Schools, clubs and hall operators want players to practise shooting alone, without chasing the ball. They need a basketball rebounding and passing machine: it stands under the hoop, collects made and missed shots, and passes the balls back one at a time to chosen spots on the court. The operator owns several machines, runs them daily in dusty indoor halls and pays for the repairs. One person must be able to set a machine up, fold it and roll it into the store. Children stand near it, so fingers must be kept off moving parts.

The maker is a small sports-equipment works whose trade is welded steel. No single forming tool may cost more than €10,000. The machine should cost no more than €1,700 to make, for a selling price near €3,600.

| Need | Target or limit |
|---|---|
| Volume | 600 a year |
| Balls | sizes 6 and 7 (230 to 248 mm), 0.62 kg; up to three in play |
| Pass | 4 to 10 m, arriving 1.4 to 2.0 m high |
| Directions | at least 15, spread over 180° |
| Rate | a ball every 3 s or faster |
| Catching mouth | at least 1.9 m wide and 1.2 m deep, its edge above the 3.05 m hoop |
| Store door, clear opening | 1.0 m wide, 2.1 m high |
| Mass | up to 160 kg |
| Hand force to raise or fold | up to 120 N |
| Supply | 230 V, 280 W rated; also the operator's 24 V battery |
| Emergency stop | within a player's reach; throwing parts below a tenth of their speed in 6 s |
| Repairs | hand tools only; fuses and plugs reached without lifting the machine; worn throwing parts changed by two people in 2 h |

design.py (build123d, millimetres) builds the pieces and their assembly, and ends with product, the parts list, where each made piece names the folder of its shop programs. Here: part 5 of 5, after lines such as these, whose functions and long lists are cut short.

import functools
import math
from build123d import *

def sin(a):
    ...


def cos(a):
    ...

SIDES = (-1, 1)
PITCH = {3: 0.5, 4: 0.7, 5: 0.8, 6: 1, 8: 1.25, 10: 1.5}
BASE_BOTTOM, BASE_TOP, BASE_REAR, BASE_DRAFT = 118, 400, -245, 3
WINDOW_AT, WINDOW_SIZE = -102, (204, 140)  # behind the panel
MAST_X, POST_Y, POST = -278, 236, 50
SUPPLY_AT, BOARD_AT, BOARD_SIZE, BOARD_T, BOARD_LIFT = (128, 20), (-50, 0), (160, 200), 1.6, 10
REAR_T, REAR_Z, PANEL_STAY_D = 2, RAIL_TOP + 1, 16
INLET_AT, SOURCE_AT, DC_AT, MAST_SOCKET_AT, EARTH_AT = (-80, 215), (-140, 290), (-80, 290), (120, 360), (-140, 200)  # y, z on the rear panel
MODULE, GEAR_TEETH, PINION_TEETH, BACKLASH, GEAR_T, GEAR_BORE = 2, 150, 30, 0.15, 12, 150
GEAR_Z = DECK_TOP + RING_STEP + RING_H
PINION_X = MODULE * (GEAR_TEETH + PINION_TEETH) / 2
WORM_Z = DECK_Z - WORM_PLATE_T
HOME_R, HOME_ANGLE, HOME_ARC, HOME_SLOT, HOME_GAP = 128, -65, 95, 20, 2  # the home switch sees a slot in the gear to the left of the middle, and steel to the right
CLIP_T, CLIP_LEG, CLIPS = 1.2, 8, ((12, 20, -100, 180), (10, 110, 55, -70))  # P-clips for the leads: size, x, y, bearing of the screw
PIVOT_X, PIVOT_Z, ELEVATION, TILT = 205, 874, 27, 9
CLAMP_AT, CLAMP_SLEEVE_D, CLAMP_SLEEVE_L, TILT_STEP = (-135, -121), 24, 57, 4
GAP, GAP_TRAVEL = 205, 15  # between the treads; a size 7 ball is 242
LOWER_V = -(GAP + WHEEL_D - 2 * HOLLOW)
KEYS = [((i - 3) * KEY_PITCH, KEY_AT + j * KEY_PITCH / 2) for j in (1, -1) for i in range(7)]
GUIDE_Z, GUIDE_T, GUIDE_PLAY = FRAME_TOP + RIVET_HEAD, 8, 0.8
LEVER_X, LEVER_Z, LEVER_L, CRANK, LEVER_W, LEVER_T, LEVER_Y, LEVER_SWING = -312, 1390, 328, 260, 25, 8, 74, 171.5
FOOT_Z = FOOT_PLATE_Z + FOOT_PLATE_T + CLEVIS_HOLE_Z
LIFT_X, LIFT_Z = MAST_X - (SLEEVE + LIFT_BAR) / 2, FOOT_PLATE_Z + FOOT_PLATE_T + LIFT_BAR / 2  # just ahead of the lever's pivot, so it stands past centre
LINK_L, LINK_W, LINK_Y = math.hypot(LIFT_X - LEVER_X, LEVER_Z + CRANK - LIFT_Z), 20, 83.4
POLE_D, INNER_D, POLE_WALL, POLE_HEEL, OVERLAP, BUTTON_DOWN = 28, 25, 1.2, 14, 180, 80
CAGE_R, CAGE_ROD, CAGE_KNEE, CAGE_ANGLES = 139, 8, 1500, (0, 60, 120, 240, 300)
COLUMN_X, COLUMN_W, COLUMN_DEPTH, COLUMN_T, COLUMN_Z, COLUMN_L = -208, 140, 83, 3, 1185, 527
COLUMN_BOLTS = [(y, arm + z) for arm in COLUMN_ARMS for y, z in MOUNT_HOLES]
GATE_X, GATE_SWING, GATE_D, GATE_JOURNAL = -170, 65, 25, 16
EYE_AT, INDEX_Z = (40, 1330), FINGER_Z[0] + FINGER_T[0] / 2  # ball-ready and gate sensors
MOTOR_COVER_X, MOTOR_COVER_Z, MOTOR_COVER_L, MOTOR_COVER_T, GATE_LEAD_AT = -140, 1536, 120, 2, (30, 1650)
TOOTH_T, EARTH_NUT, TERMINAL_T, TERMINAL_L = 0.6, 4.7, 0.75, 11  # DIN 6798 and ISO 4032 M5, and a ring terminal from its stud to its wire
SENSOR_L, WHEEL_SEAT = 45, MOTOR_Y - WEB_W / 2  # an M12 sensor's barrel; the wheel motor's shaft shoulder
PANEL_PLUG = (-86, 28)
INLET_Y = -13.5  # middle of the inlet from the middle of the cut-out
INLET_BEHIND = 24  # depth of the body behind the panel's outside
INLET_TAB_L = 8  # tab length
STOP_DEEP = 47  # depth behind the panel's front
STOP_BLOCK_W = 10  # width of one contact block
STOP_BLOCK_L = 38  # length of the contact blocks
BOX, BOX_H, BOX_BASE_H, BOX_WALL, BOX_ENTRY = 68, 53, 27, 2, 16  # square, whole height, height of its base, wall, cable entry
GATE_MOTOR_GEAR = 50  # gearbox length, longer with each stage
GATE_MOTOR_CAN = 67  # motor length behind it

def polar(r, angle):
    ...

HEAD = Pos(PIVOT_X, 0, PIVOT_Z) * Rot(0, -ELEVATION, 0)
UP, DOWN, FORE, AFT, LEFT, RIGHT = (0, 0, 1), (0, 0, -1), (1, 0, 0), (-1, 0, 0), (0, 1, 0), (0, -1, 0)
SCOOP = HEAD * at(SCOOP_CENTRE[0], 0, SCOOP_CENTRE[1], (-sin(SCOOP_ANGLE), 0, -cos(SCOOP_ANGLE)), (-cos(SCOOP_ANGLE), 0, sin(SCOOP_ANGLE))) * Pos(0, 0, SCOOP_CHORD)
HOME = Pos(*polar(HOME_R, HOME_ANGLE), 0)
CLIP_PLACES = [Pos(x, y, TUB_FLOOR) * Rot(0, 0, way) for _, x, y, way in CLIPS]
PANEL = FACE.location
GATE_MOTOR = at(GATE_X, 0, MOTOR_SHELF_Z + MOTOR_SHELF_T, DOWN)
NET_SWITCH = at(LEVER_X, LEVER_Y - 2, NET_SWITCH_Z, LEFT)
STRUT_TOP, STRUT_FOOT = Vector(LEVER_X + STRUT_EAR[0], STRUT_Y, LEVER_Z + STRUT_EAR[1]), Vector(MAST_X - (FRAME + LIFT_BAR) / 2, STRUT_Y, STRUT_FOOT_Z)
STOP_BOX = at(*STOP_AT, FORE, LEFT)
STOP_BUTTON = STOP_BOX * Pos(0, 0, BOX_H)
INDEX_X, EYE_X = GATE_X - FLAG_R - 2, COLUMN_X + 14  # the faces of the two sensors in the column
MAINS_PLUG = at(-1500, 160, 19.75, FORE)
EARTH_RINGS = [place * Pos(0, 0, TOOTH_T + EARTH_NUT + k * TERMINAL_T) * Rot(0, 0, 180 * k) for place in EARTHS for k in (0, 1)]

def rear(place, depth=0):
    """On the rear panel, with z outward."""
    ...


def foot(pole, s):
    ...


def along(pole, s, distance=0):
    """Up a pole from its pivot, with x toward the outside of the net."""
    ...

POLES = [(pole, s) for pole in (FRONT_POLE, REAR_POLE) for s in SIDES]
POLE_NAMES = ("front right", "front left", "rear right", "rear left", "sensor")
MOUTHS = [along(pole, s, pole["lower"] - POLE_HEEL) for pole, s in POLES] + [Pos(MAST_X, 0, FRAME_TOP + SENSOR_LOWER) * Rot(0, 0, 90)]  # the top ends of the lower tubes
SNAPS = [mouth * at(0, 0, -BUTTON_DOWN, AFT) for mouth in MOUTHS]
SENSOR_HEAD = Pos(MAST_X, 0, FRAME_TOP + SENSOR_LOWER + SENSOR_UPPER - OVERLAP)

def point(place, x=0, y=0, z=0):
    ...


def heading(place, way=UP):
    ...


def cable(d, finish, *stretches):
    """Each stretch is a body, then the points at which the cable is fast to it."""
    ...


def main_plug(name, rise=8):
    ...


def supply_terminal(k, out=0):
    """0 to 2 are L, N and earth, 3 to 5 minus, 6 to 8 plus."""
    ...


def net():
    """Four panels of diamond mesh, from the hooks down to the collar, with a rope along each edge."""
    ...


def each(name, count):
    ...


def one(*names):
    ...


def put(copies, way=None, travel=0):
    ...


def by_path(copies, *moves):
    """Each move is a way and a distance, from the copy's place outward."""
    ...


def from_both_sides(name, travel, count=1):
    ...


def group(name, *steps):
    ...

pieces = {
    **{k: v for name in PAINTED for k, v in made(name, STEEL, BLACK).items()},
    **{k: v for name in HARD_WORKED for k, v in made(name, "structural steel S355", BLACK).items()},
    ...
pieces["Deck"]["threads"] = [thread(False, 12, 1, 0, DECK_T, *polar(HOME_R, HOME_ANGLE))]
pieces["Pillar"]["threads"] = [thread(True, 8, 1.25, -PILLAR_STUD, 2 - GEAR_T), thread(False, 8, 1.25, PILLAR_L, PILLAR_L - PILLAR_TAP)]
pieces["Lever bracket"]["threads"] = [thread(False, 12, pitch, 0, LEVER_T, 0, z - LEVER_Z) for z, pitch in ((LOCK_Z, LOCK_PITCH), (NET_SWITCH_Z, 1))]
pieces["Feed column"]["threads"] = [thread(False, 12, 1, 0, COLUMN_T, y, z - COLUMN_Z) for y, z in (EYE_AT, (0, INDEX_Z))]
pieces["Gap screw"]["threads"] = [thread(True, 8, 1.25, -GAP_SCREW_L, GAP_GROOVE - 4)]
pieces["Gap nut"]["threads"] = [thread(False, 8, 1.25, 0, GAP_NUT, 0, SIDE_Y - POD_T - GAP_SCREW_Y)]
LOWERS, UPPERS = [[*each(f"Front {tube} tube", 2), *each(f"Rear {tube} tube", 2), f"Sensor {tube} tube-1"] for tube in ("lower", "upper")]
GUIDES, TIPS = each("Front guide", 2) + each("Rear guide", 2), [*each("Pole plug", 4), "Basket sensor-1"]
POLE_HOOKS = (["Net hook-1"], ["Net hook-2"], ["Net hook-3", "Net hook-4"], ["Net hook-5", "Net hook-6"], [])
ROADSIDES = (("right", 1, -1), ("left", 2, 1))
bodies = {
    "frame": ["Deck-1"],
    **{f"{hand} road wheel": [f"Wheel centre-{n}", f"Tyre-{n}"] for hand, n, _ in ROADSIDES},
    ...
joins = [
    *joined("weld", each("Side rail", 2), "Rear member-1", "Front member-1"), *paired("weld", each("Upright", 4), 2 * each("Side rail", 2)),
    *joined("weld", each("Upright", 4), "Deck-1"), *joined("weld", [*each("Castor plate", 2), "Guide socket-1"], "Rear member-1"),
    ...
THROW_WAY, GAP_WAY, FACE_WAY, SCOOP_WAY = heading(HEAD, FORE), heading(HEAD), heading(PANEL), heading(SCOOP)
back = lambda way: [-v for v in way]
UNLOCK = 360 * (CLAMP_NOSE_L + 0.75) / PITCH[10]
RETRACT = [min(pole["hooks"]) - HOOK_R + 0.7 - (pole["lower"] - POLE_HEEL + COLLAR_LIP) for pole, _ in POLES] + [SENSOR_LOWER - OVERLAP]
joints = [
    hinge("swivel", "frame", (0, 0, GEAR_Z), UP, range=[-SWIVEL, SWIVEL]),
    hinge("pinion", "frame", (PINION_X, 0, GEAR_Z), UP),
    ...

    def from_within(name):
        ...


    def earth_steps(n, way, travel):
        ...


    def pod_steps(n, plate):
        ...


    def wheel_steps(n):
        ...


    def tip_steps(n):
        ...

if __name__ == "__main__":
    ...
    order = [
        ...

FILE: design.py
        group("tray", put(["Tray-1"]), put(one("Power supply", "Terminal cover"), UP, 20), put(each("Supply screw", 4), DOWN, 20), put(each("Main standoff", 9), UP, 40),
              put(each("Main board screw", 9), DOWN, 20), put(["Main board-1"], UP, 30), put(each("Main board screw", 18)[9:], UP, 30)),
        put(["@tray"], DOWN, 160), put(["Nose plate-1"], DOWN, 120), put(each("Tray screw", 10), DOWN, 120),
        group("rear panel", put(["Rear panel-1"]), put(each("Hatch nut", 4), FORE, 20), put(one("Mains inlet", "Mains rocker"), AFT, 50), put(["Inlet cover-1"], FORE, 50), put(each("Inlet screw", 2), AFT, 20),
              put(each("Inlet nut", 2), FORE, 80), put(["Mast socket-1"], AFT, 60), put(["Mast socket nut-1"], FORE, 80),
              put(one("Source switch", "Source switch lever"), FORE, 80), put(["Fine nut-4"], AFT, 50), put(["Battery socket-1"], AFT, 70), put(["Socket nut-1"], FORE, 80),
              *earth_steps(1, FORE, 80)),
        put(["@rear panel"], UP, 260), put(each("Rear panel screw", 4), AFT, 150),
        put(["Base cover-1"], UP, 300), put(each("Cover screw", 4), UP, 30),
        put(["Turntable-1"], UP, 20), put(each("Turntable screw", 6), UP, 80), put(one("Wide clip", "Narrow clip"), UP, 30), put(each("Clip screw", 2), UP, 30),
        put(["Tub-1"], UP, 30), put(each("Tub screw", 5), UP, 320), put(one("Left cheek", "Right cheek"), UP, 320), put(each("Cheek screw", 8), UP, 600),
        by_path(["Trunnion bush-1"], (LEFT, 20), (UP, 150)), by_path(["Trunnion bush-2"], (RIGHT, 20), (UP, 150)),
        group("head", put(["Head side-1"]), put([*each("Tie tube", 3), "Cleat-1"], LEFT, 20), put(["Head side-2"], LEFT, 20),
              put(["Cleat-2"], heading(SCOOP, FORE), 450), put(["Gap lug-1"], THROW_WAY, 100),
              *[by_path(nuts, (way, 20), (THROW_WAY, 250)) for nuts, way in ((["Trunnion nut-1"], LEFT), (["Trunnion nut-2", "Clamp nut-1"], RIGHT))], put(["Friction washer-1"], LEFT, 20),
              pod_steps(0, "Pod flange-1"), by_path(["@pod 1"], (LEFT, 10), (THROW_WAY, 140)), put(each("Pod screw", 4), LEFT, 150),
              pod_steps(1, "Gap slide-1"), put(["@pod 2"], THROW_WAY, 140),
              *[step for name in ("Slide bush", "Slide screw") for step in (by_path(each(name, 2), (RIGHT, 30), (GAP_WAY, 80), (THROW_WAY, 200)), put([f"{name}-3"], RIGHT, 150))],
              by_path(["Wave washer-1"], (THROW_WAY, 100)), by_path(["Gap screw-1"], (GAP_WAY, 75), (THROW_WAY, 100)), put(["E-clip-1"], back(THROW_WAY), 40),
              *wheel_steps(0), *wheel_steps(1), by_path(["Scoop-1"], (back(SCOOP_WAY), 75), (heading(SCOOP, FORE), 560)), put(each("Scoop screw", 4), back(SCOOP_WAY), 30)),
        put(["@head"], UP, 560), *from_both_sides("Trunnion", 150), *from_both_sides("Trunnion screw", 150),
        *[group(f"stay {n + 1}", put([f"Hood stay-{n + 1}"]), put(each("Stay nut", 4)[n::2], DOWN, 150)) for n in (0, 1)],
        put(["@stay 1"], RIGHT, 150), put(["@stay 2"], LEFT, 150), *from_both_sides("Stay screw", 150, 2),
        group("panel", put(["Panel board-1"]), put([*each("Panel key", len(KEYS)), "Display-1"], FACE_WAY, 20), put(each("Panel standoff", 6), FACE_WAY, 30),
              put(each("Panel screw", 6), back(FACE_WAY), 20), put(["Panel-1"], FACE_WAY, 20), put(each("Panel screw", 12)[6:], FACE_WAY, 20)),
        group("hood", put(["Hood-1"]), put(["Port liner-1"], FACE_WAY, 250), put(["@panel"], FACE_WAY, 350), put(["Name plate-1"], FORE, 30)),
        put(["@hood"], UP, 560), put(each("Hood screw", 4), UP, 20), group("knob", put(["Tilt knob-1"]), put(["Clamp sleeve-1"], RIGHT, 90)), put(["@knob"], LEFT, 150),
        group("carrier", put(["Carrier sleeve-1"]), put(["Foot plate-1"], DOWN, 50), put(["Carrier end-1"], DOWN, 20), put(["Carrier end-2"], UP, 20), put(["Lift bar-1"], AFT, 40),
              put(each("Clevis", 4), UP, 90), put(["Carrier pad-1"], DOWN, 20), put(["Carrier pad-2"], UP, 20), put(each("Pad screw", 2), DOWN, 20), put(each("Pad screw", 4)[2:], UP, 20)),
        group("lever", put(["Lever handle-1"]), *from_both_sides("Lever side", 20), put(["Spring ear-1"], AFT, 40)),
        *[group(f"shelf {n}", put([f"Bearing shelf-{n}"]), put([f"Gate bush-{n}"], way, 50)) for n, way in ((1, UP), (2, DOWN))],
        group("gate", put(["Gate shaft-1"]), put(["Lower finger-1"], DOWN, 70), put(["Upper finger-1"], UP, 110), put(["@shelf 1"], DOWN, 60), put(["@shelf 2"], UP, 60)),
        group("motor cover", put(["Motor cover-1"]), *from_within("Motor cover nut")),
        group("feed", put(["Feed column-1"]), put(one("Motor shelf", "Net collar", "Foot ring"), FORE, 100),
              *[by_path([f"Cage rod-{n + 1}"], ((*polar(-1, a), 0), 45), (UP, 460)) for n, a in enumerate(CAGE_ANGLES)],
              by_path(one("Gate gearbox", "Gate motor", "Gate motor shaft"), (UP, 3), (FORE, 100), (UP, 220)), put(each("Gate motor screw", 4), DOWN, 340),
              by_path(["@gate"], (DOWN, 20), (FORE, 140), (DOWN, 340)), *from_both_sides("Shelf screw", 120, 4),
              by_path(each("Gate set screw", 2), (FORE, 80), (UP, 240)), put(one("Index switch", "Ball eye", "Column grommet"), AFT, 30), put(["Fine nut-2", "Fine nut-3"], AFT, 60)),
        group("front bracket", put(["Front rail-1"]), put(each("Tongue", 2), AFT, 20)),
        group("mast", put(["Rear rail-1"]), put([*each("Post cap", 2), "Guide tube-1"], DOWN, 20), put(each("Post", 2), DOWN, 1200), put([*each("Frame side", 2), *each("Column arm", 2)], FORE, 30),
              put(each("Column mount", 2), UP, 100), put(["Sensor lower tube-1"], UP, 40), put(each("Lever bracket", 2), AFT, 40), put(["Lock strap-1"], AFT, 50),
              put(["Spring lug-1"], AFT, 40), put(["Stop plate-1"], LEFT, 150), by_path(["Net switch-1"], (RIGHT, 12), (AFT, 60)), by_path(["Fine nut-5"], (RIGHT, 50), (AFT, 60)),
              put(["@carrier"], DOWN, 930), put(["@lever"], AFT, 60), by_path(one("Lock body", "Lock plunger"), (LEFT, 20), (AFT, 60)), put(["Lever pin-1"], RIGHT, 500),
              put(each("Pin set screw", 2), AFT, 40), put(one("Gas spring tube", "Gas spring rod"), AFT, 90),
              by_path(["Spring screw-1"], (RIGHT, 25), (AFT, 60)), by_path(["Spring screw-2"], (LEFT, 25), (AFT, 80)),
              *from_both_sides("Shim", 20, 2), *from_both_sides("Link", 20), *from_both_sides("Shoulder screw", 30, 2),
              *[by_path([f"Crank nut-{n}"], ((0, -s, 0), 12), (AFT, 50)) for _, n, s in ROADSIDES],
              put(["@feed"], FORE, 400), by_path(each("Column screw", len(COLUMN_BOLTS)), (FORE, 120), (UP, 500)), by_path(["@motor cover"], (FORE, 70), (UP, 430)), *from_both_sides("Motor cover screw", 340, 2),
              put(["@front bracket"], FORE, 160), *from_both_sides("Frame bolt", 60, 2), by_path(each("Frame nut", 2), (LEFT, 20), (UP, 470)), by_path(each("Frame nut", 4)[2:], (RIGHT, 20), (UP, 470)),
              *from_both_sides("Frame plug", 30, 2), put(each("Guide nut", 12), UP, 460), put(GUIDES, UP, 450), put(each("Guide screw", 12), UP, 460),
              *[put([LOWERS[n]], heading(MOUTHS[n]), 1000) for n in range(4)],
              *[put([f"Pole bolt-{n + 1}"], heading(foot(*POLES[n]), (0, side, 0)), 58) for n, side in enumerate((-1, 1, 1, -1))],
              *[by_path([f"Pole nut-{n + 1}"], (heading(foot(*POLES[n]), (0, side, 0)), 18), (UP, 20), (FORE if n < 2 else AFT, 100)) for n, side in enumerate((1, -1, -1, 1))],
              *[put([f"Pole collar-{n + 1}"], heading(MOUTHS[n]), 80) for n in range(5)]),
        put(["@mast"], UP, 1000), *from_both_sides("Post bolt", 100, 2), by_path(each("Post nut", 2), (LEFT, 20), (AFT, 100)), by_path(each("Post nut", 4)[2:], (RIGHT, 20), (AFT, 100)),
        *[step for n in range(5) for step in tip_steps(n)],
        put(["Stop box-1"], FORE, 80), put(each("Stop box screw", 2), FORE, 60), put(["Stop box grommet-1"], DOWN, 40),
        group("stop button", put(["Stop box lid-1"]), put(one("Stop button body", "Stop button head"), FORE, 30), put(["Stop button nut-1"], AFT, 50), put(["Stop button contacts-1"], AFT, 40)),
        put(["@stop button"], FORE, 60), put(["Mast plug-1"], AFT, 80), put(["Hatch-1"], AFT, 80), put(each("Hatch screw", 4), AFT, 80),
        {"put": each("Post tie", 3), "in_place": "tied"}, put(["Cord connector-1"], AFT, 150), put(["Mains plug-1"], AFT, 50),
    ]

    inlet_tab = lambda x, y, back=0: point(rear(INLET_AT), x, y, 2 - INLET_BEHIND - INLET_TAB_L - back)
    switch_tab = lambda x, back=0: point(rear(SOURCE_AT, REAR_T), x, 5.25, -26 - back)
    socket_pin = lambda x, back=0: point(rear(DC_AT), x, 0, -25 - back)
    from_ring = lambda n: [point(EARTH_RINGS[n], TERMINAL_L + out, 0, 1.6 + out / 6) for out in (-2, 16)]
    out_of_cover = lambda x, y: [inlet_tab(x, y, back) for back in (27, 44)]
    in_clip = lambda n, x, z: [point(CLIP_PLACES[n], x, y, CLIPS[n][0] / 2 + CLIP_T + z + abs(y) / 12) for y in (-20, 0, 20)]
    mains_to_supply = lambda k, y: [(-100, y, 175), (40, y, 142), supply_terminal(k, 26), supply_terminal(k)]
    over_the_mains = lambda k, y: [(0, y, 235), Vector(supply_terminal(k, 42)) + (-20, 0, 50), Vector(supply_terminal(k, 30)) + (0, 0, 6), supply_terminal(k)]
    from_board = lambda name, dx=0: [Vector(main_plug(name, rise)) + (dx, 0, 0) for rise in (14 if name == "supply" else 8, 40)]
    in_ring = lambda k, z: (*polar(20, 72 * k), z)

    def to_wheel_motor(n, d, plug, k, v, seat):
        head = lambda *p: point(HEAD, p[0], p[1], p[2] + v)
        if n == 0:
            way = (("swivel", in_ring(k, 395), (17 + v, -45, 426), *in_clip(0, *seat), (28 + v, -163, 455), (30 + v, -178, 540), (30 + v, -178, 690)),
                   ("tilt", head(-203, -174, -30), head(-190, -140, -15), head(-120, -131, -3), head(-62, -130, 0), head(-36, -130, 0)))
        else:
            way = (("swivel", in_ring(k, 395), (50, 33 + v, 425), *in_clip(1, *seat), (200, 85 + v, 432)),
                   ("gap", head(-108, 118, LOWER_V - 42), head(-78, 129, LOWER_V - 6), head(-58, 130, LOWER_V), head(-36, 130, LOWER_V)))
        return cable(d, "black rubber", ("frame", *from_board(plug), in_ring(k, 265)), *way)

    def up_the_post(d, plug, k, top, *then):
        """A lead from the board to the mast's socket, and on from the plug."""
        x, y, z = MAST_X + 12 - 6 * k, MAST_SOCKET_AT[0] + 4.8 * cos(60 * k), MAST_SOCKET_AT[1] + 4.8 * sin(60 * k)
        return [cable(d, "black rubber", ("frame", *from_board(plug), (-160, y - 10, 230), (-188, y, z - 50), (-196, y, z - 14), (BASE_REAR + 32, y, z), (BASE_REAR + 20, y, z))),
                cable(d, "black rubber", ("frame", (BASE_REAR - 30, y, z), (BASE_REAR - 54, y, z), (BASE_REAR - 72, y + 20, z - 3), (x - 24, 180, z - 4), (x, 203, z + 25),
                                          (x, 206, 450), (x, 206, top - 120), (x, 200, top - 30)), *then)]

    def wound(k):
        """Above the lever's handle the basket sensor's lead winds up its pole in sixths of a turn."""
        z = 1600 + 14 * k
        out = POLE_D / 2 + (6.5 if abs(z - MOUTHS[4].position.Z) < 50 or abs(z - SNAPS[4].position.Z) < 20 else 3 if z < MOUTHS[4].position.Z else 1.5)
        return (MAST_X + out * cos(60 * k), out * sin(60 * k), z)

    # Mains: 110 or 230 V, 6 A at most, by the inlet's T 8 A fuse and its switch to the supply, in double-insulated cores; rear panel and chassis have an earth stud each.
    # 24 V, 25 A: from the supply or the battery socket, by the source switch, to the main board (J1, 30 A). The drives take 18.4 A rated and 23 A peak.
    #   upper and lower wheel motor, 6.3 A rated, 8 A peak: each by a 10 A fuse (F1, F2), a relay (K1, K2) and a MOSFET (Q1, Q2) to J3 and J4;
    #     a shunt with its amplifier (U8, U9) and a comparator (U6) chop the current at 8 A;
    #     their 5 V Hall pickups on J8 and J15, JST PH, which the XH plugs of the 24 V sensors don't fit
    #   swivel motor, 3 A rated, 4 A peak: by the 7.5 A fuse F3, relay K3 and H-bridge U3 (J5); its encoder on J9, the home switch on J10
    #   gate motor, 2.8 A rated, 3 A peak: by F3, K3 and H-bridge U4 (J6); ball eye on J11, index switch on J12, basket sensor on J13
    # 24 V for the control, 1 A: by the resettable fuse F4 to the sensors and the stop button (J2), which feeds the coils of K1 to K3 and the gate driver.
    #   When K1 and K2 drop, their back contacts lay a resistor across each wheel motor and brake it. The net switch (J16) bars the swivel unless the net is up and locked.
    # 5 V, 1 A: from regulator U2 to the controller U1, the pickups, and the panel board with its keys and display (J7); it stays on through a stop, and so do the counts.
    # The leads of the mast part from the base at its plug.
    cables = [
        cable(7.2, "black rubber", ("frame", point(rear(INLET_AT), 0, INLET_Y, 50), (-345, -80, 195), (-410, -65, 90), (-520, -25, 5), (-700, 15, 4), (-1175, 122, 4),
                                    point(MAINS_PLUG, z=110), point(MAINS_PLUG, z=61))),
        *[cable(2.5, colour, ("frame", inlet_tab(7 * s, -15.5), inlet_tab(9 * s, -12, 14), inlet_tab(6 * s, 7, 14), inlet_tab(4 * s, 10.5))) for s, colour in zip(SIDES, ("brown plastic", "blue plastic"))],
        *[cable(3.4, colour, ("frame", inlet_tab(4 * s, 17.5), inlet_tab(4 * s, 16, 8), *out_of_cover(1.8 * s, 1.2), *mains_to_supply(k, -112 - 4 * k)))
          for k, (s, colour) in enumerate(zip(SIDES, ("brown plastic", "blue plastic")))],
        cable(2.5, "green and yellow plastic", ("frame", inlet_tab(0, -11.5), inlet_tab(0, -10.5, 8), *out_of_cover(0, -1.8), (-168, -100, 204), (-205, -104, 198), *from_ring(0)[::-1])),
        cable(2.5, "green and yellow plastic", ("frame", *from_ring(1), (-205, -172, 220), (-178, -150, 270), (-190, -112, 312), *from_ring(2)[::-1])),
        cable(2.5, "green and yellow plastic", ("frame", *from_ring(3), (-112, -112, 290), (-118, -120, 215), *mains_to_supply(2, -122))),
        cable(4, "red plastic", ("frame", switch_tab(9.5), switch_tab(9.5, 30), *over_the_mains(7, -135))),
        cable(4, "red plastic", ("frame", switch_tab(-9.5), switch_tab(-12, 22), socket_pin(6, 26), socket_pin(3.5))),
        cable(4, "red plastic", ("frame", switch_tab(0), switch_tab(0, 40), (-100, -105, 240), *from_board("supply", -4)[::-1])),
        cable(4, "black plastic", ("frame", socket_pin(-3.5), socket_pin(-3.5, 40), *over_the_mains(3, -110))),
        cable(4, "black plastic", ("frame", *from_board("supply", 4), (-60, -95, 205), *over_the_mains(4, -120))),
        *[cable(d, "black rubber", ("frame", *from_board(plug), (60, 110, z), (PINION_X - 30 + dx, 185, 270), (PINION_X - 14 + dx, 175, WORM_Z - 32), (PINION_X - 14 + dx, 148, WORM_Z - 32)))
          for d, plug, z, dx in ((5, "swivel", 220, 6), (4, "encoder", 232, -6))],
        cable(4, "black rubber", ("frame", *from_board("home"), (50, 55, 205), (66, -70, 250), point(HOME, z=285), point(HOME, z=GEAR_Z - HOME_GAP - SENSOR_L - 6))),
        to_wheel_motor(0, 6, "upper wheel", 4, 2, (0.5, 2.6)), to_wheel_motor(0, 3.5, "upper speed", 3, -3.5, (3, -2.2)),
        to_wheel_motor(1, 6, "lower wheel", 0, 2, (-1.7, 0)), to_wheel_motor(1, 3.5, "lower speed", 1, -3.5, (3.1, 0)),
        cable(5, "grey plastic", ("frame", *from_board("panel"), in_ring(2, 265)),
              ("swivel", in_ring(2, 405), (8, -25, 440), *in_clip(0, -2.2, -2.4), (44, -163, 450), (52, -178, 560), (125, -178, 900), (134, -177, 1000), (146, -150, 1036),
               point(PANEL, PANEL_PLUG[0] - 8, WINDOW_AT + PANEL_PLUG[1], -42), point(PANEL, PANEL_PLUG[0], WINDOW_AT + PANEL_PLUG[1], -BOARD_LIFT - BOARD_T - 6))),
        *up_the_post(4, "index", 0, 1405, ("frame", (-266, 145, 1405), (-236, 92, 1420), (-234, 40, 1405), (-240, 26, 1310), (-258, 20, 1250), (INDEX_X - SENSOR_L - 6, 1, INDEX_Z))),
        *up_the_post(4, "ball", 1, 1418, ("frame", (-271, 142, 1415), (-242, 90, 1432), (-244, 52, 1415), (-258, 42, 1352), (EYE_X - SENSOR_L - 6, *EYE_AT))),
        *up_the_post(5, "gate", 2, 1430, ("frame", (-275, 140, 1425), (-246, 90, 1450), (-242, 50, 1530), (-238, 32, 1630), (COLUMN_X - 6, *GATE_LEAD_AT), (COLUMN_X + 14, 26, 1650),
                                         point(GATE_MOTOR, 13.8, 0, -GATE_MOTOR_GEAR - GATE_MOTOR_CAN - 5))),
        *up_the_post(4, "basket", 3, 1445, ("frame", (-280, 140, 1442), (-254, 85, 1450), (-254, 30, 1510), (-257, 4, 1565), wound(0), wound(6), *[wound(k) for k in range(12, 27)]),
                     ("sensor tip", *[wound(k) for k in range(27, 85)], point(SENSOR_HEAD, 15.5, 2, 0))),
        *up_the_post(4, "net", 4, 1455, ("frame", (-286, 150, 1452), (-284, 60, 1453), (-292, 32, 1453), (-305, 16, 1475), (LEVER_X, 2, 1520), point(NET_SWITCH, 0, 4, -SENSOR_L - 20),
                                         point(NET_SWITCH, z=-SENSOR_L - 6))),
        *up_the_post(4, "stop", 5, 990, ("frame", (-308, 218, 972), (-308, 258, 962), (-292, 290, 952), *[point(STOP_BOX, 0, y, BOX_BASE_H / 2) for y in (-50, -BOX / 2 + 5)],
                                         point(STOP_BUTTON, STOP_BLOCK_W / 2, 2 - STOP_BLOCK_L / 2, 8 - STOP_DEEP))),
        *net(),
    ]

    spin = lambda turns: {"upper wheel": 360 * turns, "lower wheel": 360 * turns}
    show = [{"move": move, "seconds": 0.4} for move in ({"gap screw": 720}, {"tilt lock": UNLOCK}, {"tilt": TILT_STEP}, {"tilt lock": 0})]
    for n, spot in enumerate((-75, 0, 75)):
        show += [{"move": {**move, **spin(10 * n + turns)}, "seconds": seconds, "steady": True}
                 for move, turns, seconds in (({"swivel": spot}, 6, 1.2), ({"gate": GATE_SWING}, 7, 0.2), ({}, 9, 0.4), ({"gate": 0}, 10, 0.2))]

    product = {
        "name": "Basketball rebounding and passing machine",
        "yearly": 600,
        "pieces": pieces,
        "bodies": bodies,
        "joins": joins,
        "joints": joints,
        "stops": [{"joint": "tilt", "at": s * TILT, "between": ["Tilt knob-1", "Left cheek-1"]} for s in SIDES]
        + [{"joint": "gap", "at": s * GAP_TRAVEL, "between": ["Gap slide-1", "Slide bush-1"]} for s in SIDES]
        + [{"joint": "lever", "at": 0, "between": ["Lever side-1", "Rear rail-1"]}, {"joint": "lever", "at": LEVER_SWING, "between": ["Carrier pad-1", "Guide socket-1"]}]
        + [{"joint": "gate", "at": 0, "between": ["Lower finger-1", "Feed column-1"]}]
        + [{"joint": f"{name} tip", "at": -RETRACT[n], "between": [POLE_HOOKS[n][-1], f"Pole collar-{n + 1}"] if n < 4 else [UPPERS[n], "Rear rail-1"]} for n, name in enumerate(POLE_NAMES)],
        "loops": [{"between": [f"{hand} link", "carrier"], "at": [LIFT_X, s * (LINK_Y + LEVER_T / 2), LIFT_Z], "axis": list(RIGHT)} for hand, _, s in ROADSIDES]
        + [{"between": ["gas spring rod", "frame"], "at": list(STRUT_FOOT), "axis": list(RIGHT)}]
        + [{"between": [f"{name} pole", "frame"], "type": "slot", "at": point(along(pole, s, (GUIDE_Z + GUIDE_T / 2 - FOOT_Z) / cos(pole["lean"]))),
            "axis": heading(foot(pole, s), LEFT), "along": heading(along(pole, s))} for name, (pole, s) in zip(POLE_NAMES, POLES)],
        "couples": [{"follows": "pinion", "drive": "swivel", "ratio": -GEAR_TEETH / PINION_TEETH, "between": ["Pinion-1", "Swivel gear-1"]},
                    {"follows": "gap", "drive": "gap screw", "ratio": -PITCH[8] / 360, "between": ["Gap nut-1", "Gap screw-1"]}],
        "drives": [{"joint": "swivel", "by": ["Swivel motor-1", "Swivel motor shaft-1"], "rated": 15, "peak": 20, "speed": 90},
                   {"joint": "upper wheel", "by": ["Wheel motor-1", "Wheel motor shaft-1"], "rated": 0.55, "peak": 0.7, "speed": 12000},
                   {"joint": "lower wheel", "by": ["Wheel motor-2", "Wheel motor shaft-2"], "rated": 0.55, "peak": 0.7, "speed": 12000},
                   {"joint": "gate", "by": ["Gate gearbox-1", "Gate motor shaft-1"], "rated": 5, "peak": 5.3, "speed": 360}],
        "tools": [{"on": "Scoop-1", "at": point(HEAD, z=LOWER_V / 2), "payload_kg": 0.62}],
        "cables": cables,
        "order": order,
        "show": show,
        "spec": {"grams": 142000, "volts": 230, "watts": 280},
    }
